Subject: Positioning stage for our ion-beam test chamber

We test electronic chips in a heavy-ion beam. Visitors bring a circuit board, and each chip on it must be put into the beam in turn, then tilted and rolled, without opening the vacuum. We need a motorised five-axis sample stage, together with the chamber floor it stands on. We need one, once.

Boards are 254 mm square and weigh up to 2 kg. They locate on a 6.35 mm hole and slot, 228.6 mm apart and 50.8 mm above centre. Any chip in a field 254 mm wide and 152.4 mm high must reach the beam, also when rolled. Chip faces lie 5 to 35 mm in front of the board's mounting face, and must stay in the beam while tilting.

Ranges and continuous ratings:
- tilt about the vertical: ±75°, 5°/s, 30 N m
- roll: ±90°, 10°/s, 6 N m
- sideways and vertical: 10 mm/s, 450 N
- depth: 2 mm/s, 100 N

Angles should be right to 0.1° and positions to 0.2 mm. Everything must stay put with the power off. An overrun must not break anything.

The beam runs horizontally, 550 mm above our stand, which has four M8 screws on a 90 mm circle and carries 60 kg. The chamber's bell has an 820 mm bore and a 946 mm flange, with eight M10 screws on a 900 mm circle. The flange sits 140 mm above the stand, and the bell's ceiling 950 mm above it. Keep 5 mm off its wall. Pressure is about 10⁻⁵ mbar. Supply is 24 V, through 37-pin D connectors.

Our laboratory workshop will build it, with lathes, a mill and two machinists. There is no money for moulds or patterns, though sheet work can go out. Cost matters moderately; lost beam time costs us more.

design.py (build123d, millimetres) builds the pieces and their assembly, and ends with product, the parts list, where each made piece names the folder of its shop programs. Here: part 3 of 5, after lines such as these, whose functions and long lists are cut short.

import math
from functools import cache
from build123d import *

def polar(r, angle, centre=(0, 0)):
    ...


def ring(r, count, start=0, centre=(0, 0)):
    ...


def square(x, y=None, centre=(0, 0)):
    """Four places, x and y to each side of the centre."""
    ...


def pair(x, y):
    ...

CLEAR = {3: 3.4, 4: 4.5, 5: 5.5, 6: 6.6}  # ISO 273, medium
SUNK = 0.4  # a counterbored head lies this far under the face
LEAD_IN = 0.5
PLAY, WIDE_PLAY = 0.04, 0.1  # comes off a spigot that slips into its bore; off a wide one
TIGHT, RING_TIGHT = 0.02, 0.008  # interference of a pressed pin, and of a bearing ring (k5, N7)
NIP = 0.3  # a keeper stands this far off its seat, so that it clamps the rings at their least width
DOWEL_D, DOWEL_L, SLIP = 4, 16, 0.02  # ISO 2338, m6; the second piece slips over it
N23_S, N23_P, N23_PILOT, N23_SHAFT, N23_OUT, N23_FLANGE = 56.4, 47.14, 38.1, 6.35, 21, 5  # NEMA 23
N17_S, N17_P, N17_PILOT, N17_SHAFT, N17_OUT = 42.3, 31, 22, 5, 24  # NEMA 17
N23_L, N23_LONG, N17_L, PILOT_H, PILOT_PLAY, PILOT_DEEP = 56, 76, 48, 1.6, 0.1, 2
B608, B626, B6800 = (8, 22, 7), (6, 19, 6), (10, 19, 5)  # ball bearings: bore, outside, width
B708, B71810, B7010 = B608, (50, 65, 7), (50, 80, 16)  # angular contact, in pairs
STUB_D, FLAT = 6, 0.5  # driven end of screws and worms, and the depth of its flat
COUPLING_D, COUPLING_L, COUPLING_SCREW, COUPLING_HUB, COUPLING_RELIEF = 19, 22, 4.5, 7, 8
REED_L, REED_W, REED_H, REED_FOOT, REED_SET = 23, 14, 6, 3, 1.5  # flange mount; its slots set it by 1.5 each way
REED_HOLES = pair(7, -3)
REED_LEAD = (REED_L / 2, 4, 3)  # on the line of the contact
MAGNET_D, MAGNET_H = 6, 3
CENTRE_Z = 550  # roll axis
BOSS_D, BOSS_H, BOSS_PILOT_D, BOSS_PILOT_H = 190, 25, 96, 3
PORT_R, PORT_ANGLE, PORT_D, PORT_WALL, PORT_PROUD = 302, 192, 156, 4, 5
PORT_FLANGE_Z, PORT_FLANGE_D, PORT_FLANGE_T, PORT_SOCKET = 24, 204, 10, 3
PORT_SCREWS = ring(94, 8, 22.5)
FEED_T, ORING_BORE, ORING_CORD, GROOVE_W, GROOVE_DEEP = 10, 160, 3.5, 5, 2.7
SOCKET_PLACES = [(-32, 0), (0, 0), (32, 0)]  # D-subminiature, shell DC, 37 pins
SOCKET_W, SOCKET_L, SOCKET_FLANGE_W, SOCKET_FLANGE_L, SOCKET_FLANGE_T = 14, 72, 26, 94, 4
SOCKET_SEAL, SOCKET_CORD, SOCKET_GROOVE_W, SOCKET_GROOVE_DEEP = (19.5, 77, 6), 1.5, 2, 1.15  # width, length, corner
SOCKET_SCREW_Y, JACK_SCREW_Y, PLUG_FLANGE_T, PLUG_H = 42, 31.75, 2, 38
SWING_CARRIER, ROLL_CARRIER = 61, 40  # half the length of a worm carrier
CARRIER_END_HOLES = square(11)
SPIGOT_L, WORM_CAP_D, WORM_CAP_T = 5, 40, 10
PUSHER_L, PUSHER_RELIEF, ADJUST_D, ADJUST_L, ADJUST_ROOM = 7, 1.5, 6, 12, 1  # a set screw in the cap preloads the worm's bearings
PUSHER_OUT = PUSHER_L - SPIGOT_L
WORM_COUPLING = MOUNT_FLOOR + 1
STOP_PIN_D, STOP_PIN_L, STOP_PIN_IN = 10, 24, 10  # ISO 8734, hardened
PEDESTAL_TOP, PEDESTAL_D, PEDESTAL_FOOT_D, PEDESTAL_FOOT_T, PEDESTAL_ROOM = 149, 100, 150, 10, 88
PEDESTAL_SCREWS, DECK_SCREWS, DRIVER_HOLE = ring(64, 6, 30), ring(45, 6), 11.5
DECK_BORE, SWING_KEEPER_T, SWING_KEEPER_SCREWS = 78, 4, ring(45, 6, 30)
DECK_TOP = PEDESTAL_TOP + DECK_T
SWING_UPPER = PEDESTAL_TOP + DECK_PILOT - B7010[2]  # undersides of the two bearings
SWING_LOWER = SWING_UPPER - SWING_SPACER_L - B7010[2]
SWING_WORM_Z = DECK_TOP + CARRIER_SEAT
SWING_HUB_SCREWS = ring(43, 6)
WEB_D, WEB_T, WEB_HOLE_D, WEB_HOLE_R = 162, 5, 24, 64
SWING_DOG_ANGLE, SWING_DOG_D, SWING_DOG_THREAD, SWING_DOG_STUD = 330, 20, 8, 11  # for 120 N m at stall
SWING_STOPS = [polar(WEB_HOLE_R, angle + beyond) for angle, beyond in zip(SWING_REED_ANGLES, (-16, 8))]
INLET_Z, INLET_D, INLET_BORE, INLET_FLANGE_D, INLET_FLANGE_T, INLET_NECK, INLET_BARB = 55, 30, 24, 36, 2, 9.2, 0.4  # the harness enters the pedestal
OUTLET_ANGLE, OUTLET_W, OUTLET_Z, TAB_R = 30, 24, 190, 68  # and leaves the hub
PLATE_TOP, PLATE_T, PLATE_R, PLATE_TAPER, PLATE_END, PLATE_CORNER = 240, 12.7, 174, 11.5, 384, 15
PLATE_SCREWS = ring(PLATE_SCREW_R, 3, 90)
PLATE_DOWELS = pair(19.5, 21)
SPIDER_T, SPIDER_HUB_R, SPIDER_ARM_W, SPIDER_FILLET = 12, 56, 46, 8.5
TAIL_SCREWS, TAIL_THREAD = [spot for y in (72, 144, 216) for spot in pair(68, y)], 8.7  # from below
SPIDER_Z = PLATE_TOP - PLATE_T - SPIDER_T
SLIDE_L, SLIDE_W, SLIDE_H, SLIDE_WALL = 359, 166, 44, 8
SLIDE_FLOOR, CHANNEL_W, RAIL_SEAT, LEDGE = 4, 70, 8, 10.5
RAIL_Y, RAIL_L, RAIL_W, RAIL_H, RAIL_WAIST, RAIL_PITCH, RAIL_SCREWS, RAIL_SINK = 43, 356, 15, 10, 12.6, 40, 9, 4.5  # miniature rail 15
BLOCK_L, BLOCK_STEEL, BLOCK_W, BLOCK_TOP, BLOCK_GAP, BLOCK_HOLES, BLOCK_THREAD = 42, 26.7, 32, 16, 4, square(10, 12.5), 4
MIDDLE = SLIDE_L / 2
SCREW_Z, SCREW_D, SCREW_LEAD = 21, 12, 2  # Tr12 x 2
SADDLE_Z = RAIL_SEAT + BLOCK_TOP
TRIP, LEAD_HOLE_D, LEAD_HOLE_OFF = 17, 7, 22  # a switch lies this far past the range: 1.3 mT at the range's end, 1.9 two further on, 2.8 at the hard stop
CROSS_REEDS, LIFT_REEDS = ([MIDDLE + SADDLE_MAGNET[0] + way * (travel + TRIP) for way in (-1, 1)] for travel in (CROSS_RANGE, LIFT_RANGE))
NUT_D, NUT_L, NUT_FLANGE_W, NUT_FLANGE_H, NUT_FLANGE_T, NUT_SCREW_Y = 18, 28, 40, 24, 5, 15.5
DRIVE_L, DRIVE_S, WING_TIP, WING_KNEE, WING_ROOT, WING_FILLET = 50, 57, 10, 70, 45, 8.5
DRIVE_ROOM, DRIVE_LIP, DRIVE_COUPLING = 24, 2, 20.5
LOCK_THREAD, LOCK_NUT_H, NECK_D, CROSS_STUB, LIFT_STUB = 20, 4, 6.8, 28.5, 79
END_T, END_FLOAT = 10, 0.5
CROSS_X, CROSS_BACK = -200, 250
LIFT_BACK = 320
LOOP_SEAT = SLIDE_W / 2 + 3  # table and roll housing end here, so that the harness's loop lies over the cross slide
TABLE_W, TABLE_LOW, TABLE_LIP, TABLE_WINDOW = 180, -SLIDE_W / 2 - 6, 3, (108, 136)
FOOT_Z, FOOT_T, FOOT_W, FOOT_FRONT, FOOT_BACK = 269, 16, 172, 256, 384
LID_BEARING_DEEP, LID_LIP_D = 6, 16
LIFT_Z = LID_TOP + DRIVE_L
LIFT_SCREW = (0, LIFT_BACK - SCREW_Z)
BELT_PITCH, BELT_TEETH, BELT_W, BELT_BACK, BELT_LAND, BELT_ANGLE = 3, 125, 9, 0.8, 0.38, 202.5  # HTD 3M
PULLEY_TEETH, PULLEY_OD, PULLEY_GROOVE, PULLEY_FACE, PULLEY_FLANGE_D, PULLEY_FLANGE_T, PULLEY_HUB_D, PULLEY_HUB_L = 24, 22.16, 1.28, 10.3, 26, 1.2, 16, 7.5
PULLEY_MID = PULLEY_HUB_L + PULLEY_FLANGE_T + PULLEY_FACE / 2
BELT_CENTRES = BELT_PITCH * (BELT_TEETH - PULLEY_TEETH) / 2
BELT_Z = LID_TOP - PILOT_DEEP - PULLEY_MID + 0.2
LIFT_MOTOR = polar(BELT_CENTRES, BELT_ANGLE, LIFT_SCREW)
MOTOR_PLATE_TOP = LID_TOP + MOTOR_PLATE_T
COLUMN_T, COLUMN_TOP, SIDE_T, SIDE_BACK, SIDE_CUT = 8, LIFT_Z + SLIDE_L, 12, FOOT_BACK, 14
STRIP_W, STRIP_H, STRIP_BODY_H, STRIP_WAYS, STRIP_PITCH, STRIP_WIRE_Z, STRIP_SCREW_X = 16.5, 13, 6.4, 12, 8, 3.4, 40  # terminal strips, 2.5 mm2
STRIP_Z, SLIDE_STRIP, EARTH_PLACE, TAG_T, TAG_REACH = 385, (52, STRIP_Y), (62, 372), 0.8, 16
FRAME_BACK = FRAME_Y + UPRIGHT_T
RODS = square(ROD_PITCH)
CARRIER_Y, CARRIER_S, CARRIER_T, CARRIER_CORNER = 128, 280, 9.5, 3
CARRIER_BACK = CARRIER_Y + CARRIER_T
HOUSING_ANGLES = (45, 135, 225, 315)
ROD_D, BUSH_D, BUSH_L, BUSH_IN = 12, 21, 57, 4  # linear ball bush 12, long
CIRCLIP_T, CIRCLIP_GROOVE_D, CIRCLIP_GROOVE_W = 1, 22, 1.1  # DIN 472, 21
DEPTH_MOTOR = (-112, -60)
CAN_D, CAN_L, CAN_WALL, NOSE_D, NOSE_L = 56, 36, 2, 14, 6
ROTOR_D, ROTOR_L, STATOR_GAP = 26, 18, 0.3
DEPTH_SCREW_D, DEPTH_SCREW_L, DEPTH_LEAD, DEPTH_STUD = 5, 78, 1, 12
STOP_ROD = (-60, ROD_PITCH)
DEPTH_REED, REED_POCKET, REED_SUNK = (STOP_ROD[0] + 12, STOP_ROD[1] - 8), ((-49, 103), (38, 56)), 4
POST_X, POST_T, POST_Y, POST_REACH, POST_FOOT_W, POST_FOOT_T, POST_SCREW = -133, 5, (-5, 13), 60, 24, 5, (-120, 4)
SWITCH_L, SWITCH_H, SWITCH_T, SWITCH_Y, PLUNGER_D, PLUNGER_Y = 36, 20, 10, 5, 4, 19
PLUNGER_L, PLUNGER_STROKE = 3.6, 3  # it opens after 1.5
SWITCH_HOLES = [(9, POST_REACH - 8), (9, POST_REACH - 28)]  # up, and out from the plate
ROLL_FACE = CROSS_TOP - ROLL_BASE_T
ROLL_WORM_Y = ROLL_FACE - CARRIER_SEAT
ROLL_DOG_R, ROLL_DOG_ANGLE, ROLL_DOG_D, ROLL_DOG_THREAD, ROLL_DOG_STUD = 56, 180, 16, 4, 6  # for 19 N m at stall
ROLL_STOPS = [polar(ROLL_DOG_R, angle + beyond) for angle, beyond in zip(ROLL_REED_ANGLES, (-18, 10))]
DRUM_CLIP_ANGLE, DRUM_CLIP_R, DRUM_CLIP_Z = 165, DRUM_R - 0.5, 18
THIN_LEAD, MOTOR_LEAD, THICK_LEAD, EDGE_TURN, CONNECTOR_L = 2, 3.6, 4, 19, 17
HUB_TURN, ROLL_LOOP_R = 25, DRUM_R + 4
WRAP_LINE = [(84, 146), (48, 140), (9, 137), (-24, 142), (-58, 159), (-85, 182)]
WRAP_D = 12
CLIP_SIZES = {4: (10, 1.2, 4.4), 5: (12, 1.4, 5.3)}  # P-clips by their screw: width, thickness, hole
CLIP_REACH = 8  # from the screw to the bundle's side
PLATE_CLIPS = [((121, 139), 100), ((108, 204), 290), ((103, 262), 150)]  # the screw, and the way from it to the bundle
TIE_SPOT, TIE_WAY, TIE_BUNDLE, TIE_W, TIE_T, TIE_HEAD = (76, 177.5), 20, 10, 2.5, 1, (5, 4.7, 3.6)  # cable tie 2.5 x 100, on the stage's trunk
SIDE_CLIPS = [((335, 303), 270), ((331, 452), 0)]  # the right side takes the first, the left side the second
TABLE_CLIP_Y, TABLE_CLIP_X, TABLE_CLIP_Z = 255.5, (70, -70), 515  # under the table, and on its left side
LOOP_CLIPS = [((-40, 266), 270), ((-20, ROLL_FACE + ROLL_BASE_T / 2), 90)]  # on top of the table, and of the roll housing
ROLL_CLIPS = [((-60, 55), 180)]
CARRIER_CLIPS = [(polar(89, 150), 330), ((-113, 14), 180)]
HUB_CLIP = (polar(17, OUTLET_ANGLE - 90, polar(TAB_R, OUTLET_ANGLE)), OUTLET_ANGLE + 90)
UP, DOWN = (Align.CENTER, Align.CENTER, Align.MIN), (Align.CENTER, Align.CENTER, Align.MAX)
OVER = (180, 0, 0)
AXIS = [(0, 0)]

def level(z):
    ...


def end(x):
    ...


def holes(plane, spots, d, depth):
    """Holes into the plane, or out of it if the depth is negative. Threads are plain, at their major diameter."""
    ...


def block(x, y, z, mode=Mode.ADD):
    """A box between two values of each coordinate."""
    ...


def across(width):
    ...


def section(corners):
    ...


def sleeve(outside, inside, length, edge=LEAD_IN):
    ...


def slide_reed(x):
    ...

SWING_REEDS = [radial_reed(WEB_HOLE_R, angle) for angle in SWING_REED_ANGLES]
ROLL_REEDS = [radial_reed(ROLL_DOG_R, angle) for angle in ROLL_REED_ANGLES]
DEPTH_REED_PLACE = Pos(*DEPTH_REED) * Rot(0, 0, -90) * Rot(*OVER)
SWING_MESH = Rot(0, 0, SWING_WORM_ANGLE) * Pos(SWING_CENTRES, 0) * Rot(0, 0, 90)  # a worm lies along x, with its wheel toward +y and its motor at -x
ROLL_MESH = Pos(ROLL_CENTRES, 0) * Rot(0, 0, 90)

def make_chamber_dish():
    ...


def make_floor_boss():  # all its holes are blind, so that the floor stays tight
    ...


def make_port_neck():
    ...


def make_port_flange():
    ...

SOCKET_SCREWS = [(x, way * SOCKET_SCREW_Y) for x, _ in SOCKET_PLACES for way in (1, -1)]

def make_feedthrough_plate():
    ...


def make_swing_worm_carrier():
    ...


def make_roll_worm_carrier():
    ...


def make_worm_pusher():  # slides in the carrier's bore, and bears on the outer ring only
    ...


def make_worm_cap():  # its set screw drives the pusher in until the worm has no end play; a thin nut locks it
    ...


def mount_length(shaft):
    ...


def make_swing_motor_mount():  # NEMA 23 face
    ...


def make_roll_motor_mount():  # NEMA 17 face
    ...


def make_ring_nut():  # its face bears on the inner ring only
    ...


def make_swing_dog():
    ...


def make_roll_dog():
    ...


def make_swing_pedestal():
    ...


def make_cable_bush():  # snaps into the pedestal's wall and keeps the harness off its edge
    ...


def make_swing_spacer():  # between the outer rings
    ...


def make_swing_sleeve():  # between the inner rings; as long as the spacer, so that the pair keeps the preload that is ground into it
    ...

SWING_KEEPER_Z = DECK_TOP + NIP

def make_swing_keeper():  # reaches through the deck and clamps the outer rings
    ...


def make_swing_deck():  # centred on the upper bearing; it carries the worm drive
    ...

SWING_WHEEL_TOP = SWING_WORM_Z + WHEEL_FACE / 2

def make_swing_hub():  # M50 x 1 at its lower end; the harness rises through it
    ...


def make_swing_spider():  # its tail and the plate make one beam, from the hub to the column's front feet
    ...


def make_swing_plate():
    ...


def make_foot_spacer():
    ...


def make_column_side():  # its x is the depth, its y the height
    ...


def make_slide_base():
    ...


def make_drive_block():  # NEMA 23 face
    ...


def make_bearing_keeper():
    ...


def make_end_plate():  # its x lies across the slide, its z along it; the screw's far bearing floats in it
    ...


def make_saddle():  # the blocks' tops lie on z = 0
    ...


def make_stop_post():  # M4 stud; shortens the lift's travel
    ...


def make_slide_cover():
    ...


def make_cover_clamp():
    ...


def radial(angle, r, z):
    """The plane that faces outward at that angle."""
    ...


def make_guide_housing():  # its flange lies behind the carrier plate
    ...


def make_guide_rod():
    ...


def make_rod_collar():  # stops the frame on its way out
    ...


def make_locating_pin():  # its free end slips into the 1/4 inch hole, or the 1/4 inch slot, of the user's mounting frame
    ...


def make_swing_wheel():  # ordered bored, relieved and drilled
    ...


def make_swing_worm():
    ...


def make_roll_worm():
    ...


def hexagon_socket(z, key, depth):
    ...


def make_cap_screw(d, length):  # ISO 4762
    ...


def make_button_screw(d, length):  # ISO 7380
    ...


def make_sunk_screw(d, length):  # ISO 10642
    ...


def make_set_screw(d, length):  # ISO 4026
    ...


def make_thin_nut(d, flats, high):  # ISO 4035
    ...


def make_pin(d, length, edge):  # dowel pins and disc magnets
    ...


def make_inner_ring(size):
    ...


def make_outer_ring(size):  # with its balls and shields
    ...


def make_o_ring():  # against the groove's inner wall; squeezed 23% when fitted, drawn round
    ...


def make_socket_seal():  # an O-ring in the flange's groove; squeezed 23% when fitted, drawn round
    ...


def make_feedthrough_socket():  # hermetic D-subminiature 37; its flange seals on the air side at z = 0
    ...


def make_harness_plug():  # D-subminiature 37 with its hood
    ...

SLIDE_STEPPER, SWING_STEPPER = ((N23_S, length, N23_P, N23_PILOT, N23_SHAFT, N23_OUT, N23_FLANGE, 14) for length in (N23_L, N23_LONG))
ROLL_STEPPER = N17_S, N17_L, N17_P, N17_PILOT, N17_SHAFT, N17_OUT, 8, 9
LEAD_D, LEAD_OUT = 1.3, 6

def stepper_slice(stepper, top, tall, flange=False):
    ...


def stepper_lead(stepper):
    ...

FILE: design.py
@cache
def make_stepper_caps(stepper):
    _, length, _, pilot, shaft, _, front, rear = stepper
    with BuildPart() as caps:
        add(stepper_slice(stepper, 0, front, True))
        add(stepper_slice(stepper, rear - length, rear))
        Cylinder(pilot / 2, PILOT_H, align=UP)
        holes(level(PILOT_H), AXIS, shaft + 0.2, PILOT_H + front)
        holes(level(rear - length), AXIS, shaft + 0.2, rear - 2)
    return caps.part


def stator_bore(stepper):
    return 0.6 * stepper[0]


@cache
def make_stepper_stator(stepper):
    _, length, *_, front, rear = stepper
    with BuildPart() as stator:
        add(stepper_slice(stepper, -front, length - front - rear))
        holes(level(-front), AXIS, stator_bore(stepper), length)
    return stator.part


@cache
def make_stepper_rotor(stepper):
    _, length, _, _, shaft, out, front, rear = stepper
    r, drum = shaft / 2, stator_bore(stepper) / 2 - STATOR_GAP
    with BuildPart() as rotor:
        revolve(section([(0, 2.2 - length), (r, 2.2 - length), (r, rear + 0.2 - length), (drum, rear + 0.2 - length), (drum, -front - 0.2),
                         (r, -front - 0.2), (r, out, 0.3), (0, out)]), Axis.Z)
        block(across(shaft), (r - FLAT, shaft), (PILOT_H + 1, out), Mode.SUBTRACT)
    return rotor.part


@cache
def make_motor_leads():  # the first millimetres of the four leads, in their sleeve
    with BuildPart() as leads:
        with BuildSketch(Plane.XZ):
            SlotOverall(4 * LEAD_D + 1, LEAD_D + 1)
        extrude(amount=-LEAD_OUT)
    return leads.part


COUPLING_SCREW_Z = (COUPLING_SCREW, COUPLING_L - COUPLING_SCREW)


@cache
def make_coupling(motor_shaft):  # beam coupling, with the motor's shaft at z = 0; only its hubs touch the shafts
    with BuildPart() as coupling:
        revolve(section(sleeve(COUPLING_D, min(STUB_D, motor_shaft), COUPLING_L, 0.3)), Axis.Z)
        holes(level(0), AXIS, motor_shaft, -COUPLING_HUB)
        holes(level(COUPLING_L), AXIS, STUB_D, COUPLING_HUB)
        holes(level(COUPLING_L - COUPLING_HUB), AXIS, COUPLING_RELIEF, COUPLING_L - 2 * COUPLING_HUB)
        holes(Plane.XZ, [(0, z) for z in COUPLING_SCREW_Z], 4, COUPLING_D / 2)
        for k in range(4):
            with Locations(Location((0, 0, 8.3 + 1.8 * k), (0, 0, 90 * k))):
                Box(COUPLING_D, COUPLING_D, 0.5, align=(Align.MIN, Align.CENTER, Align.CENTER), mode=Mode.SUBTRACT)
    return coupling.part


def rail_section(play):
    w, n, h = RAIL_W / 2 + play, RAIL_WAIST / 2 + play, RAIL_H
    with BuildSketch(Plane.YZ) as sketch:
        Polygon((0, -play), (w, -play), (w, h * 0.45), (n, h * 0.58), (n, h * 0.68), (w, h * 0.8), (w, h * 0.95 + play), (w - h * 0.05, h + play), (0, h + play), align=None)
        mirror(about=Plane.YZ)
    return sketch.sketch


def make_rail():
    with BuildPart() as rail:
        extrude(rail_section(0), RAIL_L / 2, both=True)
        with Locations((0, 0, RAIL_H)), GridLocations(RAIL_PITCH, 1, RAIL_SCREWS, 1):
            CounterBoreHole(1.75, 3, RAIL_SINK)
    return rail.part


def make_rail_block():
    with BuildPart() as carriage:
        block(across(BLOCK_STEEL), across(BLOCK_W), (BLOCK_GAP, BLOCK_TOP))
        block(across(BLOCK_L), across(BLOCK_W - 1), (BLOCK_GAP, BLOCK_TOP - 0.6))
        extrude(rail_section(0.05), BLOCK_L / 2, both=True, mode=Mode.SUBTRACT)
        holes(level(BLOCK_TOP), BLOCK_HOLES, 3, BLOCK_THREAD)
    return carriage.part


SCREW_FAR = SLIDE_L + END_FLOAT - NIP


def make_lead_screw(stub):  # rolled Tr12 x 2 with machined ends; its shoulder lies on z = 0
    journal, far, seat, lid = B708[0] / 2, (B608[0] + RING_TIGHT) / 2, (STUB_D + RING_TIGHT) / 2, -DRIVE_L - NIP
    neck = [(STUB_D / 2, lid - LID_BEARING_DEEP), (seat, lid - LID_BEARING_DEEP), (seat, lid), (NECK_D / 2, lid), (NECK_D / 2, -LOCK_THREAD)] if stub > DRIVE_L else [(STUB_D / 2, -LOCK_THREAD)]
    with BuildPart() as screw:
        revolve(section([(0, -stub), (STUB_D / 2, -stub, LEAD_IN), *neck, (journal, -LOCK_THREAD, LEAD_IN), (journal, 0), (SCREW_D / 2, 0, 0.3),
                         (SCREW_D / 2, SCREW_FAR, 0.3), (far, SCREW_FAR), (far, SCREW_FAR + B608[2] + 1, LEAD_IN), (0, SCREW_FAR + B608[2] + 1)]), Axis.Z)
        block(across(STUB_D), (STUB_D / 2 - FLAT, STUB_D), (-stub, 7.5 - stub), Mode.SUBTRACT)
        hexagon_socket(SCREW_FAR + B608[2] + 1, 4, 4)  # a key holds the screw against its lock nut
    return screw.part


def make_lead_nut():  # its flange's seat lies on z = 0
    with BuildPart() as nut:
        with BuildSketch():
            SlotOverall(NUT_FLANGE_W, NUT_FLANGE_H)
        extrude(amount=NUT_FLANGE_T)
        Cylinder((NUT_D - PLAY) / 2, NUT_L - NUT_FLANGE_T, align=DOWN)
        holes(level(NUT_FLANGE_T), AXIS, SCREW_D, NUT_L)
        holes(level(NUT_FLANGE_T), pair(NUT_SCREW_Y, 0), CLEAR[4], NUT_FLANGE_T)
    return nut.part


def make_pulley(bore, phase):  # hub at z = 0, set screw at +y
    with BuildSketch() as groove:
        Polygon((0.3, 1), (-PULLEY_GROOVE, 0.92), (-PULLEY_GROOVE, -0.92), (0.3, -1), align=None)
        fillet(groove.vertices().sort_by(Axis.X)[:2], 0.88)
    with BuildPart() as pulley:
        Cylinder(PULLEY_HUB_D / 2, PULLEY_HUB_L, align=UP)
        with Locations((0, 0, PULLEY_HUB_L), (0, 0, PULLEY_MID + PULLEY_FACE / 2)):
            Cylinder(PULLEY_FLANGE_D / 2, PULLEY_FLANGE_T, align=UP)
        with BuildSketch(level(PULLEY_MID - PULLEY_FACE / 2)):
            Circle(PULLEY_OD / 2)
            with PolarLocations(PULLEY_OD / 2, PULLEY_TEETH, phase):
                add(groove.sketch, mode=Mode.SUBTRACT)
        extrude(amount=PULLEY_FACE)
        holes(level(0), AXIS, bore, -2 * PULLEY_MID)
        holes(Plane.XZ, [(0, PULLEY_HUB_L / 2)], 4, PULLEY_HUB_D / 2)
    return pulley.part


def make_belt():
    r = PULLEY_TEETH * BELT_PITCH / (2 * math.pi)
    half_loop = BELT_CENTRES + math.pi * r

    def point(s, h):  # s along the pitch line, h outside it
        second, s = divmod(s, half_loop)
        x, y = (s, r + h) if s < BELT_CENTRES else polar(r + h, 90 - math.degrees((s - BELT_CENTRES) / r), (BELT_CENTRES, 0))
        return (BELT_CENTRES - x, -y) if second else (x, y)

    tooth = [(-1.1, 0), (-0.8, 0.65), (-0.35, 1.15), (0.35, 1.15), (0.8, 0.65), (1.1, 0)]
    with BuildPart() as belt:
        with BuildSketch():
            SlotCenterPoint((BELT_CENTRES / 2, 0), (0, 0), 2 * (r + BELT_BACK))
            Polygon(*[point((k + 0.5) * BELT_PITCH + u, -BELT_LAND - deep) for k in range(BELT_TEETH) for u, deep in tooth][::-1], align=None, mode=Mode.SUBTRACT)
        extrude(amount=BELT_W / 2, both=True)
    return belt.part


def make_reed_switch():
    with BuildPart() as switch:
        block(across(REED_L), across(REED_W), (0, REED_FOOT))
        block(across(REED_L), (1, REED_W / 2), (0, REED_H))
        with BuildSketch():
            with Locations(*REED_HOLES):
                SlotCenterToCenter(2 * REED_SET, CLEAR[3])
        extrude(amount=REED_FOOT, mode=Mode.SUBTRACT)
    return switch.part


TAG_L = 5
SWITCH_TAGS = [(POST_X - SWITCH_T / 2 + x, SWITCH_Y - TAG_L, POST_REACH - 4) for x in (-2, 2)]
PLUNGER = (POST_X - SWITCH_T / 2, PLUNGER_Y)


def make_limit_switch():  # drawn where it sits on the post
    with BuildPart() as switch:
        block((POST_X - SWITCH_T, POST_X), (SWITCH_Y, SWITCH_Y + SWITCH_H), (POST_REACH - SWITCH_L, POST_REACH))
        fillet(switch.edges().filter_by(Axis.X), 2)
        holes(level(POST_REACH), [PLUNGER], PLUNGER_D + 0.1, 2 * PLUNGER_STROKE)
        with Locations(*SWITCH_TAGS):
            Box(0.6, TAG_L, 2.5, align=(Align.CENTER, Align.MIN, Align.CENTER))
        holes(end(POST_X), SWITCH_HOLES, CLEAR[3], SWITCH_T)
    return switch.part


def make_switch_plunger():
    with BuildPart() as plunger:
        revolve(section([(0, -PLUNGER_STROKE), (PLUNGER_D / 2, -PLUNGER_STROKE), (PLUNGER_D / 2, PLUNGER_L, LEAD_IN), (0, PLUNGER_L)]), Axis.Z)
    return plunger.part


def make_ball_bush():
    with BuildPart() as bush:
        revolve(section(sleeve(BUSH_D, ROD_D + 0.02, BUSH_L)), Axis.Z)
        for z, way in ((0, -1), (BUSH_L, 1)):
            holes(level(z), AXIS, BUSH_D - 4, way)
    return bush.part


def make_circlip():  # DIN 472
    with BuildPart() as clip:
        with BuildSketch():
            Circle(CIRCLIP_GROOVE_D / 2)
            with Locations((0.5, 0)):
                Circle(CIRCLIP_GROOVE_D / 2 - 1.9, mode=Mode.SUBTRACT)
            Rectangle(CIRCLIP_GROOVE_D, 4, align=(Align.MIN, Align.CENTER), mode=Mode.SUBTRACT)
        extrude(amount=CIRCLIP_T)
    return clip.part


ROTOR_Z = (CAN_L - ROTOR_L) / 2
DEPTH_BEARING_Z = (CAN_WALL, CAN_L - CAN_WALL - B6800[2])
DEPTH_NUT_Z = (24, CAN_L + NOSE_L - 1)
DEPTH_LEAD_Z = 24


def make_depth_motor_case():  # size 23 flange on z = 0, the can toward +z
    with BuildPart() as case:
        with BuildSketch():
            RectangleRounded(N23_S, N23_S, 4)
        extrude(amount=N23_FLANGE)
        revolve(section([(0, -PILOT_H), (N23_PILOT / 2, -PILOT_H), (N23_PILOT / 2, 0), (CAN_D / 2, 0), (CAN_D / 2, CAN_L, 1.2), (NOSE_D / 2, CAN_L),
                         (NOSE_D / 2, CAN_L + NOSE_L, 0.8), (0, CAN_L + NOSE_L)]), Axis.Z)
        for z in (9, CAN_L - 9):  # seams of the end bells
            revolve(section([(CAN_D / 2 - 0.4, z), (CAN_D / 2 + 1, z - 1), (CAN_D / 2 + 1, z + 1)]), Axis.Z, mode=Mode.SUBTRACT)
        holes(level(CAN_L), ring(21, 4, 45), 5, 1)
        holes(level(CAN_L + NOSE_L), AXIS, B6800[0] + 0.4, 2 * CAN_L)
        holes(level(DEPTH_BEARING_Z[0]), AXIS, B6800[1], 2 * CAN_WALL - CAN_L)
        holes(level(DEPTH_BEARING_Z[1]), AXIS, CAN_D - 2 * CAN_WALL, DEPTH_BEARING_Z[1] - DEPTH_BEARING_Z[0] - B6800[2])
        holes(level(N23_FLANGE), square(N23_P / 2), 5.1, N23_FLANGE)
    return case.part


def make_depth_motor_stator():  # eight poles
    with BuildPart() as stator:
        with BuildSketch(level(ROTOR_Z)):
            Circle(CAN_D / 2 - CAN_WALL)
            Circle(CAN_D / 2 - CAN_WALL - 3, mode=Mode.SUBTRACT)
            with PolarLocations(ROTOR_D / 2 + 5, 8):
                Rectangle(12, 5)
            Circle(ROTOR_D / 2 + STATOR_GAP, mode=Mode.SUBTRACT)
        extrude(amount=ROTOR_L)
    return stator.part


def make_depth_motor_windings():  # two phases
    with BuildPart() as coils:
        with Locations((0, 0, CAN_L / 2)), PolarLocations(ROTOR_D / 2 + 5.5, 8):
            Box(7, 10, ROTOR_L + 3.6)
            Box(7, 5, ROTOR_L, mode=Mode.SUBTRACT)
    return coils.part


def make_depth_motor_rotor():  # the nut is moulded into its front end
    tube, clear = B6800[0] / 2, DEPTH_SCREW_D / 2 + 0.5
    low, high = DEPTH_BEARING_Z[0] + B6800[2], DEPTH_BEARING_Z[1]
    with BuildPart() as rotor:
        revolve(section([(clear, DEPTH_BEARING_Z[0]), (tube, DEPTH_BEARING_Z[0]), (tube, low), (tube + 1, low), (tube + 1, ROTOR_Z), (ROTOR_D / 2, ROTOR_Z),
                         (ROTOR_D / 2, ROTOR_Z + ROTOR_L), (tube + 1, ROTOR_Z + ROTOR_L), (tube + 1, high), (tube, high), (tube, DEPTH_NUT_Z[1]),
                         (DEPTH_SCREW_D / 2, DEPTH_NUT_Z[1]), (DEPTH_SCREW_D / 2, DEPTH_NUT_Z[0]), (clear, DEPTH_NUT_Z[0])]), Axis.Z)
    return rotor.part


def make_depth_screw():  # its M4 end goes into the upright; a key turns it in from the front
    with BuildPart() as screw:
        revolve(section([(0, -DEPTH_SCREW_L), (DEPTH_SCREW_D / 2, -DEPTH_SCREW_L, LEAD_IN), (DEPTH_SCREW_D / 2, -4, 0.3), (2, -4), (2, DEPTH_STUD, 0.4), (0, DEPTH_STUD)]), Axis.Z)
        hexagon_socket(DEPTH_STUD, 2, 2.5)
    return screw.part


def make_terminal_strip():  # the row lies along x; wires enter from -y and +y
    with BuildPart() as strip:
        Box(STRIP_WAYS * STRIP_PITCH - 3, 5, 2.5, align=UP)
        with GridLocations(STRIP_PITCH, 1, STRIP_WAYS, 1):
            Box(STRIP_PITCH - 1, STRIP_W, STRIP_BODY_H, align=UP)
            with Locations((0, 4.2), (0, -4.2)):
                Cylinder(3, STRIP_H, align=UP)
            with Locations((0, 4.2, STRIP_H), (0, -4.2, STRIP_H)):
                Cylinder(2.25, 1.5, align=DOWN, mode=Mode.SUBTRACT)
        holes(level(STRIP_H), pair(STRIP_SCREW_X, 0), 2.7, STRIP_H)
    return strip.part


def make_earth_tag():  # ring terminal M4, its barrel toward +x
    with BuildPart() as tag:
        with BuildSketch():
            Circle(4)
            Rectangle(TAG_REACH, 3, align=(Align.MIN, Align.CENTER))
            Circle(4.3 / 2, mode=Mode.SUBTRACT)
        extrude(amount=TAG_T)
        with BuildSketch(end(TAG_REACH)):
            with Locations((0, 2.5)):
                Circle(2.3)
        extrude(amount=-TAG_REACH / 2)
    return tag.part


def clip_size(bore):
    return CLIP_SIZES[4 if bore <= 12 else 5]


def clip_eye(bore):
    return bore / 2 + CLIP_REACH, bore / 2 + clip_size(bore)[1]


def make_cable_clip(bore):  # P-clip; its screw stands on the origin, the bundle lies toward +x
    width, thick, hole = clip_size(bore)
    with BuildPart() as clip:
        with BuildSketch(Plane.XZ):
            with Locations(clip_eye(bore)):
                Circle(bore / 2 + thick)
            with Locations((-width / 2, 0)):
                Rectangle(width / 2 + clip_eye(bore)[0], 2 * thick, align=Align.MIN)
            with Locations(clip_eye(bore)):
                Circle(bore / 2, mode=Mode.SUBTRACT)
        extrude(amount=width / 2, both=True)
        holes(level(2 * thick), AXIS, hole, 2 * thick)
    return clip.part


def make_cable_tie():  # the bundle runs along z; the tail is cut flush with the head
    r = TIE_BUNDLE / 2
    with BuildPart() as tie:
        with Locations((TIE_HEAD[0] / 2 - r - TIE_T, r + TIE_HEAD[2] / 2)):
            Box(*TIE_HEAD, rotation=(90, 0, 0))
        fillet(tie.edges().filter_by(Axis.Y), TIE_T)
        with BuildSketch():
            Circle(r + TIE_T)
            Rectangle(r + TIE_T, r + TIE_T, align=(Align.MAX, Align.MIN))
            Circle(r, mode=Mode.SUBTRACT)
            Rectangle(r, r, align=(Align.MAX, Align.MIN), mode=Mode.SUBTRACT)
        extrude(amount=TIE_W / 2, both=True)
    return tie.part


def make_lead_connector():  # a keyed four-pin pair, its far face on z = 0
    with BuildPart() as connector:
        Box(11, 8, CONNECTOR_L, align=DOWN)
        fillet(connector.edges().filter_by(Axis.Z), 1.5)
        block((-6.2, 6.2), (-4.6, 4.6), (-10, -5))
        block((-2, 2), (-6, 0), (-13, -4))
    return connector.part


# ================================================================ places
def front(y):
    """Upright pieces: x right, y up from the roll axis, z toward the beam."""
    return Location((0, y, CENTRE_Z), (90, 0, 0))


def along(frame, x, y=0, z=0):
    """In a slide or worm drive: z along its shaft, y away from its seat."""
    return frame * Location(end(x)) * Pos(y, z)


def on(frame, spots, z, part, turn=(0, 0, 0)):
    return [frame * Location((*spot, z), turn) * part for spot in spots]


WORLD = Location()
PORT = Pos(*polar(PORT_R, PORT_ANGLE)) * Rot(0, 0, PORT_ANGLE)
FEED_Z = PORT_FLANGE_Z - FEED_T
DECK = Pos(0, 0, DECK_TOP)
SWING_WORM, ROLL_WORM = Pos(0, 0, SWING_WORM_Z) * SWING_MESH, front(ROLL_WORM_Y) * ROLL_MESH
WORMS = [(SWING_WORM, SWING_CARRIER, N23_OUT, N23_SHAFT), (ROLL_WORM, ROLL_CARRIER, N17_OUT, N17_SHAFT)]
MOUNTS = [frame * Location(Plane((-half, 0, 0), (0, -1, 0), (-1, 0, 0))) for frame, half, _, _ in WORMS]
TO_KEY = Rot(0, 0, 90)  # turns a flat and its set screw toward the key holes of a motor mount
WORM_COUPLINGS = [along(frame, -half - WORM_COUPLING - COUPLING_L) * TO_KEY for frame, half, _, _ in WORMS]
WORM_BEARINGS = [along(frame, x) for frame, half, _, _ in WORMS for x in (SPIGOT_L - half, half - SPIGOT_L - B708[2])]
LIFT = Location((0, LIFT_BACK, LIFT_Z), (90, 0, 0)) * Rot(0, 0, 90)
CROSS = Location((CROSS_X, CROSS_BACK, CENTRE_Z), (90, 0, 0))
SLIDES = [LIFT, CROSS]
SADDLES = [slide * Pos(MIDDLE, 0, SADDLE_Z) for slide in SLIDES]
LEAD_SCREWS = [along(slide, NIP, 0, SCREW_Z) for slide in SLIDES]
THRUST_BEARINGS = [screw * Pos(0, 0, -k * B708[2]) for screw in LEAD_SCREWS for k in (2, 1)]
FAR_BEARINGS = [screw * Pos(0, 0, SCREW_FAR) for screw in LEAD_SCREWS]

CROSS_COUPLING = along(CROSS, -DRIVE_COUPLING - COUPLING_L, 0, SCREW_Z)
SWING_MOTOR, ROLL_MOTOR = (along(frame, -half - mount_length(out)) for frame, half, out, _ in WORMS)
CROSS_ROTOR = along(CROSS, -DRIVE_L, 0, SCREW_Z)
LIFT_STATOR, CROSS_STATOR = SLIDE_MOTORS = [Location((*LIFT_MOTOR, MOTOR_PLATE_TOP), OVER), CROSS_ROTOR * Rot(0, 0, 90)]  # the second's leads leave upward, away from the bell
MOTOR_PLATE = Pos(*LIFT_MOTOR, MOTOR_PLATE_TOP)
SCREW_PULLEY = Location((*LIFT_SCREW, BELT_Z - PULLEY_MID), (0, 0, -90))
MOTOR_PULLEY = Location((*LIFT_MOTOR, BELT_Z + PULLEY_MID), OVER)
COLUMN = Location((0, LIFT_BACK, 0), (90, 0, 0))
SIDES = [Location(end(FOOT_W / 2)), Location(end(-FOOT_W / 2 - SIDE_T))]
HOUSINGS = [front(CARRIER_BACK) * Location((*rod, 0), (0, 0, angle)) for rod, angle in zip(RODS, HOUSING_ANGLES)]
ACTUATOR = front(CARRIER_Y) * Pos(*DEPTH_MOTOR)
DOGS = [Location((*polar(WEB_HOLE_R, SWING_DOG_ANGLE), SPIDER_Z), OVER), front(CARRIER_BACK) * Location((*polar(ROLL_DOG_R, ROLL_DOG_ANGLE), 0), OVER)]
STOP_ROD_PLACE = front(FRAME_BACK) * Location((*STOP_ROD, 0), OVER)
REEDS = ([DECK * reed for reed in SWING_REEDS] + [LIFT * Pos(0, 0, LEDGE) * slide_reed(x) for x in LIFT_REEDS] + [CROSS * Pos(0, 0, LEDGE) * slide_reed(x) for x in CROSS_REEDS]
         + [front(ROLL_FACE) * reed for reed in ROLL_REEDS] + [front(CARRIER_BACK - REED_SUNK) * DEPTH_REED_PLACE])
STRIPS = [COLUMN * Location((0, STRIP_Z, -COLUMN_T), OVER), CROSS * Location((*SLIDE_STRIP, 0), OVER)]
EARTH = COLUMN * Location((*EARTH_PLACE, -COLUMN_T), (0, 0, 270)) * Rot(*OVER)


def clipped_on(seat, clips, turn=(0, 0, 0)):
    return [Location(seat) * Location((*screw, 0), (0, 0, way)) * Rot(*turn) for screw, way in clips]


CLIPS = {  # by their bore
    WRAP_D: clipped_on(level(PLATE_TOP), PLATE_CLIPS[:1]),
    10: clipped_on(level(PLATE_TOP), PLATE_CLIPS[1:]) + clipped_on(end(FOOT_W / 2 + SIDE_T), SIDE_CLIPS[:1]),
    4: clipped_on(end(-FOOT_W / 2 - SIDE_T), SIDE_CLIPS[1:], OVER),
    8: clipped_on(level(CENTRE_Z + TABLE_LOW), [((x, TABLE_CLIP_Y), 90) for x in TABLE_CLIP_X], OVER) + clipped_on(end(-TABLE_W / 2), [((TABLE_CLIP_Y, TABLE_CLIP_Z), 0)], OVER)
    + clipped_on(level(CENTRE_Z + LOOP_SEAT), LOOP_CLIPS) + clipped_on(front(ROLL_FACE), ROLL_CLIPS)
    + [front(ROLL_FACE) * Location(radial(DRUM_CLIP_ANGLE, DRUM_CLIP_R, DRUM_CLIP_Z)) * Rot(0, 0, 180)],
    6: clipped_on(front(CARRIER_BACK), CARRIER_CLIPS, OVER),
    22: clipped_on(level(SPIDER_Z), [HUB_CLIP], OVER),
}
TIE = Location((*TIE_SPOT, PLATE_TOP + TIE_T + TIE_BUNDLE / 2), (0, 0, TIE_WAY)) * Location(Plane.YZ)


def set_screw_at(z, shaft, length):
    """On the flat of a shaft, from +y."""
    return Location((0, shaft / 2 - FLAT + length, z), (-90, 0, 0))


# ================================================================ harness: routes are lists of (body, point)
def leg(body, *points):
    return [(body, Vector(p)) for p in points]


def local(body, place, *points):
    return leg(body, *[(place * Pos(*p)).position for p in points])


def lying(z, *spots):
    return leg("swing", *[(*spot, z) for spot in spots])


def headings(route):
    steps = [b - a for (_, a), (_, b) in zip(route, route[1:])]
    return [(a * (b.length / a.length) + b * (a.length / b.length)).normalized() for a, b in zip(steps[:1] + steps, steps + steps[-1:])]


def beside(route, offsets, up=(0, 0, 1)):
    """Routes that keep their places round one route."""
    side, frames = Vector(up), []
    for heading in headings(route):
        side = (side - heading * side.dot(heading)).normalized()
        frames.append((side, heading.cross(side)))
    return [[(body, p + a * u + b * v) for (body, p), (a, b) in zip(route, frames)] for u, v in offsets]


def lanes(route, sizes, bore, up=(0, 0, 1)):
    """Cables of these sizes, side by side against the wall of a clip of that bore; the first lies toward up."""
    radii = [(bore - d) / 2 for d in sizes]
    gaps = [math.acos((r * r + s * s - (bore - r - s) ** 2) / (2 * r * s)) for r, s in zip(radii, radii[1:] + radii[:1])]
    return beside(route, [polar(r, 360 * sum(gaps[:k]) / sum(gaps)) for k, r in enumerate(radii)], up)


def cable(d, finish, route):
    return {"d": d, "finish": finish, "through": [[body, [round(v, 2) for v in p], [round(v, 3) for v in heading]] for (body, p), heading in zip(route, headings(route))]}


def out_of_plug(k, y=0):
    return local("base", PORT, *[(SOCKET_PLACES[k][0], y, PORT_FLANGE_Z + PLUG_H + up) for up in (0, 5)])


def into_motor(body, place, stepper=SLIDE_STEPPER):
    x, y, z = stepper_lead(stepper)
    return local(body, place, (x, y - 4, z), (x, y, z))


def into_reed(k, body):
    x, y, z = REED_LEAD
    return local(body, REEDS[k], (x + 2, y, z), (x, y, z))


def through_base(k, body, wall):
    return local(body, REEDS[k], (LEAD_HOLE_OFF, 2.5, -wall - 1), (LEAD_HOLE_OFF, 2.5, -7.5), (LEAD_HOLE_OFF, 2.7, -5.5), (LEAD_HOLE_OFF - 2.5, 3.5, 0.5)) + into_reed(k, body)


def terminal(k, body, pole, side):
    """From a pole of a terminal strip outward: from its lower side (1) or its upper side (-1)."""
    return local(body, STRIPS[k], *[(STRIP_PITCH * (pole - (STRIP_WAYS + 1) / 2), side * (STRIP_W / 2 + out), STRIP_WIRE_Z) for out in (0, 4)])


def in_clip(bore, k, body, way=1):
    x, z = clip_eye(bore)
    return local(body, CLIPS[bore][k], *[(x, way * y, z) for y in across(clip_size(bore)[0])])


def round_edge(y):
    """From under the swing plate round its right edge."""
    place = Location((PLATE_R / math.cos(math.radians(PLATE_TAPER)) - y * math.tan(math.radians(PLATE_TAPER)) - 2, y, PLATE_TOP - 11), (0, 0, PLATE_TAPER))
    return local("swing", place, (-14, 20, -EDGE_TURN - 1), *[(u, (90 - angle) / 10, v) for angle in (-90, -45, 0, 45, 90) for u, v in [polar(EDGE_TURN, angle)]])


def up_the_column(x):
    return leg("swing", (x, 330, 248), (x, 355, 262), (x, 361, 296))


def round_roll(body, y, *angles):
    return local(body, front(y), *[(*polar(ROLL_LOOP_R, angle), 0) for angle in angles])


# The trunks enter the pedestal and rise on the swing axis, where they twist over 100 mm; they leave the hub under the spider,
# and run close under the plate, over the swing motor.
HUB_EXIT_Z = SPIDER_Z - clip_eye(22)[1]
THROUGH_HUB = beside(leg("base", (-80, 0, INLET_Z), (-HUB_TURN - 8, 0, INLET_Z), *[(u - HUB_TURN, 0, INLET_Z + HUB_TURN + v) for u, v in ring(HUB_TURN, 8, -90)[:3]], (0, 0, INLET_Z + HUB_TURN + 5))
                     + local("swing", Rot(0, 0, OUTLET_ANGLE), (0, 0, HUB_EXIT_Z - HUB_TURN - 5), *[(HUB_TURN - u, 0, HUB_EXIT_Z - HUB_TURN + v) for u, v in ring(HUB_TURN, 8)[:3]])
                     + in_clip(22, 0, "swing"), ring(5.6, 3))
WRAP_ROUTE = in_clip(WRAP_D, 0, "swing") + lying(PLATE_TOP + clip_eye(WRAP_D)[1], *WRAP_LINE)
LIMIT_TRUNK = lanes(out_of_plug(0) + leg("base", (-254, -51, 85), (-228, -38, 84), (-195, -22, 59), (-140, -9, 50)) + THROUGH_HUB[1]
                    + leg("swing", (88, 58, 203), (112, 92, 206), (118, 128, 211), (115, 158, 212)) + round_edge(157) + WRAP_ROUTE
                    + lying(246, (-96, 208), (-82, 234), (-48, 258), (-30, 292)) + up_the_column(-28), [THICK_LEAD] * 3, 8.8, (1, 0, 0))
LIFT_TRUNK = lanes(out_of_plug(1) + leg("base", (-288, -56, 87), (-263, -34, 100), (-228, -18, 80), (-190, -3, 61), (-140, 1, 58)) + THROUGH_HUB[0]
                   + leg("swing", (80, 64, 207), (99, 98, 212), (104, 140, 219), (102, 176, 217)) + round_edge(177)
                   + lying(245, (88, 166), (47, 155), (8, 151), (-26, 159), (-58, 179), (-72, 205), (-60, 229), (-28, 254), (-6, 292)) + up_the_column(14), [THICK_LEAD] * 3, 8.8, (1, 0, 0))
STAGE_TRUNK = lanes(out_of_plug(2) + leg("base", (-321, -60, 92), (-304, -36, 112), (-277, -11, 106), (-230, 8, 73), (-185, 16, 53), (-135, 11, 49)) + THROUGH_HUB[2]
                    + leg("swing", (75, 64, 198), (87, 96, 204), (91, 135, 218), (90, 172, 220), (97, 203, 214)) + round_edge(199) + in_clip(10, 0, "swing", -1)
                    + local("swing", TIE, (0, 0, TIE_W), (0, 0, -TIE_W)) + lying(245.5, (45, 170), (4, 168), (-29, 180), (-47, 200), (-42, 224), (-15, 246), (14, 265), (38, 265), (58, 254), (75, 252))
                    + in_clip(10, 1, "swing", -1) + leg("swing", (104, 287, 255), (104, 299, 276), (104, 315, 289)) + in_clip(10, 2, "swing"), [MOTOR_LEAD] * 5, 10, (1, 0, 0))
UNDER_TABLE = lanes(in_clip(8, 0, "lift", -1) + in_clip(8, 1, "lift", -1), [MOTOR_LEAD] * 3 + [THIN_LEAD], 8, (0, 0, -1))
TABLE_SIDE = lanes(in_clip(8, 2, "lift", -1), [MOTOR_LEAD] * 3 + [THIN_LEAD], 8, (0, 1, 0))
# The cross axis's loop lies flat over the slide, behind the sweep of the guide rods; the roll axis's loop rolls on its drum.
LOOP_Z = CENTRE_Z + LOOP_SEAT + clip_eye(8)[1]
CROSS_LOOP = lanes(in_clip(8, 3, "lift") + leg("lift", (55, 254, LOOP_Z), (71, 247, LOOP_Z)) + leg("cross", (71, 215, LOOP_Z), (55, 208, LOOP_Z)) + in_clip(8, 4, "cross"),
                   [MOTOR_LEAD] * 2 + [THIN_LEAD] * 4, 8, (0, 1, 0))
DOWN_HOUSING = lanes(leg("cross", (-49, 203, 645), (-67, 190, 642), (-72, 186, 626)) + in_clip(8, 5, "cross") + in_clip(8, 6, "cross"), [MOTOR_LEAD] * 2 + [THIN_LEAD] * 3, 8, (0, -1, 0))
ROLL_LOOP = lanes(round_roll("cross", 185, 185, 200, 216) + round_roll("cross", 178.7, 227.5) + round_roll("cross", 163.5, 232) + round_roll("cross", 148.3, 227.5) + round_roll("cross", 142, 216)
                  + round_roll("carrier", 142, 175) + in_clip(6, 0, "carrier", -1), [MOTOR_LEAD] + [THIN_LEAD] * 2, 6, (-1, 0, 0))
ROUND_CARRIER = lanes(leg("carrier", (-64, 142, 610), (-76, 142, 626), (-101, 142, 629), (-121, 142, 611)) + in_clip(6, 1, "carrier", -1)
                      + leg("carrier", (-138, 142, 490), (-147, 143, 448), (-149, 124, 431), (-150, 101, 449)), [MOTOR_LEAD, THIN_LEAD], 5.8, (0, -1, 0))
PLUG_ROUTES = [leg("swing", (113, 357, 283), (132, 358, 264), (147, 352, 245), (152, 350, 233)), leg("swing", (118, 358, 287), (143, 357, 280), (160, 351, 270), (168, 350, 260))]
INLINE = [leg("swing", (137, 350, 352), (132, 350, 371)), leg("swing", (131, 353, 304), (149, 352, 314)), leg("swing", (14, 356, 360), (14, 356, 385)),
          leg("lift", (-190, 266, 500), (-215, 270, 515)), leg("base", (-162, 104, 100), (-162, 104, 125))]  # roll, depth, lift, cross and swing motor


def connector_at(route):
    (_, before), (_, tip) = route[-2:]
    return Location(Plane(tip, x_dir=(tip - before).cross(Vector(0, 1, 0)), z_dir=tip - before))


def plugged(route, x=0):
    """The two ends of a lead at an in-line connector."""
    body, place = route[0][0], connector_at(route)
    return local(body, place, (x, 0, -CONNECTOR_L - 3), (x, 0, -CONNECTOR_L)), local(body, place, (0, 0, 0), (0, 0, 3))


def make_spiral_wrap():
    points, count = [p for _, p in WRAP_ROUTE], 20
    with BuildPart() as wrap:
        with BuildLine() as path:
            Line(*points[:2])
            Spline(*points[1:], tangents=(points[1] - points[0], points[-1] - points[-2]))
        with BuildSketch(Plane(path.line @ 0, z_dir=path.line % 0)):
            Circle(WRAP_D / 2)
            Circle(WRAP_D / 2 - 1, mode=Mode.SUBTRACT)
        sweep(path=path.line)
        with Locations(*[Plane(path.line @ (k / count), x_dir=(0, 0, 1), z_dir=path.line % (k / count)) * Location((3, 0, 0), (20, 0, 0)) for k in range(2, count)]):
            Box(WRAP_D, 2 * WRAP_D, 1.6, mode=Mode.SUBTRACT)
    return wrap.part


def harness():  # each cable of several cores is one strand, which ends on one of its poles
    white, grey, dark = "#e8e4d4 plastic", "#b4b4b0 plastic", "#6a5a20 plastic"
    column, table = (lambda pole, side: terminal(0, "swing", pole, side)), (lambda pole, side: terminal(1, "lift", pole, side))
    (roll_in, roll_out), (depth_in, depth_out), (_, lift_out), (cross_in, cross_out), (swing_in, swing_out) = map(plugged, INLINE)
    round_corner = lambda y: leg("lift", (-87, y, 457), (-99, y, 465), (-102, y, 481))
    over_corner = lambda y: leg("lift", (-97, y, 590), (-98, y - 1, 628), (-90, y - 5, 643), (-72, y - 10, 645))

    def from_table(pole):
        (_, tip) = table(pole, -1)[-1]
        return table(pole, -1) + leg("lift", (tip.X + 4, 253, 639), (tip.X + 16, 252, 644), (-75, 251, 643))

    swing = [
        (MOTOR_LEAD, white, out_of_plug(0, -8) + leg("base", (-259, -43, 86), (-228, -14, 92), (-196, 50, 72), (-170, 94, 78)) + swing_in),
        (MOTOR_LEAD, white, swing_out + into_motor("base", SWING_MOTOR, SWING_STEPPER)),
        (THIN_LEAD, grey, out_of_plug(0, 7) + leg("base", (-252, -62, 86), (-200, -68, 66), (-120, -92, 36), (-55, -112, 60), (-30, -110, 138), (-35, -95, 161), (-41, -81, 162))
         + into_reed(0, "base")),
        (THIN_LEAD, grey, out_of_plug(0, 9.5) + leg("base", (-250, -60, 94), (-195, -10, 70), (-115, 60, 29), (-70, 92, 24), (-20, 106, 26), (38, 102, 62), (53, 88, 145)) + into_reed(1, "base")),
        *[(THICK_LEAD, grey, route + column(pole, 1)[::-1]) for route, pole in zip(LIMIT_TRUNK, (2, 4, 3))],
        *[(THICK_LEAD, white, route + plugged(INLINE[2], x)[0]) for route, x in zip(LIFT_TRUNK[1:], across(THICK_LEAD + 0.2))],
        (THICK_LEAD, white, LIFT_TRUNK[0] + leg("swing", (40, 348, 318)) + local("swing", EARTH, (TAG_REACH + 4, 0, 2.5), (TAG_REACH, 0, 2.5))),
        *[(MOTOR_LEAD, white, trunk + route) for trunk, route in zip(STAGE_TRUNK[3:], PLUG_ROUTES)],
    ]
    lift = [
        (MOTOR_LEAD, white, lift_out + leg("swing", (2, 357, 412), (-45, 357, 428), (-98, 356, 426), (-130, 338, 402), (-140, 305, 376)) + into_motor("swing", LIFT_STATOR)),
        (THIN_LEAD, grey, column(10, -1) + leg("swing", (45, 336, 425), (60, 338, 455)) + through_base(2, "swing", LEDGE + COLUMN_T)),
        (THIN_LEAD, grey, column(11, -1) + leg("swing", (58, 342, 430), (72, 342, 520), (71, 338, 594)) + through_base(3, "swing", LEDGE + COLUMN_T)),
        (MOTOR_LEAD, grey, column(3, -1) + leg("swing", (-40, 340, 445), (-56, 354, 484), (-82, 356, 505), (-103, 348, 490)) + in_clip(4, 0, "swing")
         + leg("swing", (-104, 340, 422), (-107, 328, 398)) + leg("lift", (-104, 283, 400), (-102, 273, 430)) + TABLE_SIDE[0] + leg("lift", (-108, 266, 560)) + table(9, 1)[::-1]),
    ]
    cross = [
        (MOTOR_LEAD, white, STAGE_TRUNK[0] + leg("swing", (119, 361, 293), (150, 362, 304), (167, 353, 345), (162, 346, 378))
         + leg("lift", (140, 304, 416), (112, 271, 448)) + UNDER_TABLE[0] + leg("lift", (-120, 266, 464)) + cross_in),
        (MOTOR_LEAD, white, cross_out + leg("lift", (-244, 271, 545), (-268, 263, 594), (-286, 246, 610), (-297, 233, 602)) + into_motor("lift", CROSS_STATOR)),
        (THIN_LEAD, grey, table(5, 1) + leg("lift", (-156, 258, 540), (-153.5, 259, 497)) + through_base(4, "lift", LEDGE)),
        (THIN_LEAD, grey, table(11, 1) + leg("lift", (-102, 260, 560)) + (UNDER_TABLE[3] + round_corner(272) + TABLE_SIDE[3])[::-1] + leg("lift", (112, 266, 465), (130, 262, 481))
         + through_base(5, "lift", LEDGE)),
    ]
    roll = [
        (MOTOR_LEAD, white, STAGE_TRUNK[1] + leg("swing", (115, 357, 300), (133, 354, 321)) + roll_in),
        (MOTOR_LEAD, white, roll_out + leg("swing", (122, 352, 396), (112, 354, 434), (114, 334, 462)) + leg("lift", (119, 300, 463), (110, 269, 458))
         + UNDER_TABLE[1] + round_corner(264.5) + TABLE_SIDE[1] + over_corner(270.5) + CROSS_LOOP[0] + DOWN_HOUSING[0]
         + leg("cross", (-86, 185, 541), (-78, 185, 505), (-50, 187, 466), (-8, 200, 442), (28, 214, 430), (46, 211, 428)) + into_motor("cross", ROLL_MOTOR, ROLL_STEPPER)),
        (THIN_LEAD, grey, from_table(2) + CROSS_LOOP[5] + leg("cross", (-38, 203, 645), (-39, 190, 641), (-22, 187, 638), (10, 188, 638), (20, 188, 632)) + into_reed(6, "cross")),
        (THIN_LEAD, grey, from_table(4) + CROSS_LOOP[2] + DOWN_HOUSING[2] + leg("cross", (-82, 189, 543), (-72, 189, 508), (-44, 189, 476), (0, 188, 463), (17, 188, 465)) + into_reed(7, "cross")),
    ]
    depth = [
        (MOTOR_LEAD, white, STAGE_TRUNK[2] + leg("swing", (115, 354, 294)) + depth_in),
        (MOTOR_LEAD, dark, depth_out + leg("swing", (163, 351, 334), (163, 351, 368), (142, 352, 394), (118, 356, 430), (119, 336, 457)) + leg("lift", (123, 300, 458), (112, 271, 455))
         + UNDER_TABLE[2] + round_corner(269) + TABLE_SIDE[2] + over_corner(266.5) + CROSS_LOOP[1] + DOWN_HOUSING[1] + ROLL_LOOP[0] + ROUND_CARRIER[0]
         + leg("carrier", (-165, 100, 468), (-166, 101, 477), (-163, 102, 484)) + local("carrier", ACTUATOR, *[(-CAN_D / 2 - LEAD_OUT - out, 0, DEPTH_LEAD_Z) for out in (3, 0)])),
        (THIN_LEAD, grey, from_table(7) + CROSS_LOOP[3] + DOWN_HOUSING[3] + ROLL_LOOP[1] + leg("carrier", (-56, 141, 618)) + into_reed(8, "carrier")),
        (THIN_LEAD, dark, from_table(9) + CROSS_LOOP[4] + DOWN_HOUSING[4] + ROLL_LOOP[2] + ROUND_CARRIER[1] + leg("carrier", (-147, 82, 470), (-144, 74, 492), (-142, 73, 515), (-139, 72, 535))
         + local("carrier", front(CARRIER_Y), *[(SWITCH_TAGS[0][0] + 2, SWITCH_TAGS[0][1] - out, SWITCH_TAGS[0][2]) for out in (3, 0)])),
    ]
    return [cable(*lead) for lead in swing + lift + cross + roll + depth]


if __name__ == "__main__":
    cap, button, sunk = make_cap_screw, make_button_screw, make_sunk_screw
    ring_nut, worm_cap, pusher, spacer, side = make_ring_nut(), make_worm_cap(), make_worm_pusher(), make_foot_spacer(), make_column_side()
    base, drive, keeper, end_plate, saddle = make_slide_base(), make_drive_block(), make_bearing_keeper(), make_end_plate(), make_saddle()
    cover, clamp, stop_post, rail, rail_block = make_slide_cover(), make_cover_clamp(), make_stop_post(), make_rail(), make_rail_block()
    housing, rod, collar, pin, bush, circlip = make_guide_housing(), make_guide_rod(), make_rod_collar(), make_locating_pin(), make_ball_bush(), make_circlip()
    socket, plug, reed, strip, lock_nut, lead_nut = make_feedthrough_socket(), make_harness_plug(), make_reed_switch(), make_terminal_strip(), make_thin_nut(8, 13, LOCK_NUT_H), make_lead_nut()
    clip, connector, socket_seal = {bore: make_cable_clip(bore) for bore in CLIPS}, make_lead_connector(), make_socket_seal()
    magnet, stop_pin, dowel = make_pin(MAGNET_D, MAGNET_H, 0.2), make_pin(STOP_PIN_D, STOP_PIN_L, 0.5), make_pin(DOWEL_D, DOWEL_L, 0.4)

    assembly = Compound(children=[
        Location() * make_chamber_dish(),  # Chamber dish-1
        Location() * make_floor_boss(),  # Floor boss-1
        PORT * Pos(0, 0, PORT_FLANGE_Z + PORT_FLANGE_T - PORT_SOCKET) * make_port_neck(),  # Port neck-1
        PORT * Pos(0, 0, PORT_FLANGE_Z) * make_port_flange(),  # Port flange-1
        PORT * Pos(0, 0, PORT_FLANGE_Z) * make_feedthrough_plate(),  # Feedthrough plate-1
        PORT * Pos(0, 0, PORT_FLANGE_Z - GROOVE_DEEP / 2) * make_o_ring(),  # Port seal-1
        *on(PORT, PORT_SCREWS, FEED_Z, cap(5, 16), OVER),  # Port screw
        *on(PORT, SOCKET_PLACES, FEED_Z, socket),  # Feedthrough socket
        *on(PORT, SOCKET_PLACES, FEED_Z - SOCKET_GROOVE_DEEP / 2, socket_seal),  # Socket seal
        *on(PORT, SOCKET_SCREWS, FEED_Z - SOCKET_FLANGE_T, cap(3, 10), OVER),  # Socket screw
        *on(PORT, SOCKET_PLACES, PORT_FLANGE_Z, plug),  # Harness plug
        *on(PORT, [(x, y) for x, _ in SOCKET_PLACES for y in (JACK_SCREW_Y, -JACK_SCREW_Y)], PORT_FLANGE_Z + PLUG_FLANGE_T, cap(3, 8)),  # Jack screw

        Location() * make_swing_pedestal(),  # Swing pedestal-1
        Location((-PEDESTAL_D / 2, 0, INLET_Z), (0, -90, 0)) * make_cable_bush(),  # Cable bush-1
        *on(WORLD, PEDESTAL_SCREWS, BOSS_H + PEDESTAL_FOOT_T, cap(6, 20)),  # Pedestal screw
        *[Pos(0, 0, z) * make_outer_ring(B7010) for z in (SWING_LOWER, SWING_UPPER)],  # Swing bearing outer ring
        *[Pos(0, 0, z) * make_inner_ring(B7010) for z in (SWING_LOWER, SWING_UPPER)],  # Swing bearing inner ring
        Pos(0, 0, SWING_LOWER + B7010[2]) * make_swing_spacer(),  # Swing spacer-1
        Pos(0, 0, SWING_LOWER + B7010[2]) * make_swing_sleeve(),  # Swing sleeve-1
        DECK * make_swing_deck(),  # Swing deck-1
        *on(DECK, DECK_SCREWS, -4 - SUNK, cap(4, 14)),  # Deck screw
        Pos(0, 0, SWING_KEEPER_Z) * make_swing_keeper(),  # Swing keeper-1
        *on(WORLD, SWING_KEEPER_SCREWS, SWING_KEEPER_Z + SWING_KEEPER_T, cap(4, 12)),  # Swing keeper screw
        Location() * make_swing_hub(),  # Swing hub-1
        Location((0, 0, SWING_LOWER), OVER) * ring_nut,  # Ring nut-1
        Pos(0, 0, SWING_WORM_Z) * make_swing_wheel(),  # Swing wheel-1
        *on(WORLD, SWING_HUB_SCREWS, SWING_WHEEL_TOP - WEB_T, cap(5, 14), OVER),  # Swing wheel screw
        Pos(0, 0, SPIDER_Z) * make_swing_spider(),  # Swing spider-1
        *on(WORLD, SWING_HUB_SCREWS, SPIDER_Z + SPIDER_T - 5 - SUNK, cap(5, 16)),  # Spider screw
        *on(WORLD, PLATE_DOWELS, SPIDER_Z + SPIDER_T - 8, dowel),  # Plate dowel
        Pos(0, 0, PLATE_TOP) * make_swing_plate(),  # Swing plate-1
        *on(WORLD, PLATE_SCREWS, PLATE_TOP - 6 - SUNK, cap(6, 16)),  # Plate screw
        *on(WORLD, TAIL_SCREWS, SPIDER_Z + 5 + SUNK, cap(5, 14), OVER),  # Tail screw
        DOGS[0] * make_swing_dog(),  # Swing dog-1
        DOGS[1] * make_roll_dog(),  # Roll dog-1
        *on(DECK, SWING_STOPS, -STOP_PIN_IN, stop_pin),  # Stop pin
        *on(front(ROLL_FACE), ROLL_STOPS, -STOP_PIN_IN, stop_pin),  # Stop pin

        SWING_WORM * make_swing_worm_carrier(),  # Swing worm carrier-1
        ROLL_WORM * make_roll_worm_carrier(),  # Roll worm carrier-1
        SWING_WORM * Rot(0, 90, 0) * make_swing_worm(),  # Swing worm-1
        ROLL_WORM * Rot(0, 90, 0) * make_roll_worm(),  # Roll worm-1
        *[place * make_outer_ring(B708) for place in WORM_BEARINGS],  # Worm bearing outer ring
        *[place * make_inner_ring(B708) for place in WORM_BEARINGS],  # Worm bearing inner ring
        *[along(frame, half) * worm_cap for frame, half, _, _ in WORMS],  # Worm cap
        *[s for frame, half, _, _ in WORMS for s in on(along(frame, half), CARRIER_END_HOLES, WORM_CAP_T, cap(3, 16))],  # Worm cap screw
        *[along(frame, half - SPIGOT_L) * pusher for frame, half, _, _ in WORMS],  # Worm pusher
        *[along(frame, half + PUSHER_OUT + ADJUST_L) * make_set_screw(ADJUST_D, ADJUST_L) for frame, half, _, _ in WORMS],  # Preload screw
        *[along(frame, half + WORM_CAP_T) * make_thin_nut(ADJUST_D, 10, 3) for frame, half, _, _ in WORMS],  # Preload nut
        MOUNTS[0] * make_swing_motor_mount(),  # Swing motor mount-1
        MOUNTS[1] * make_roll_motor_mount(),  # Roll motor mount-1
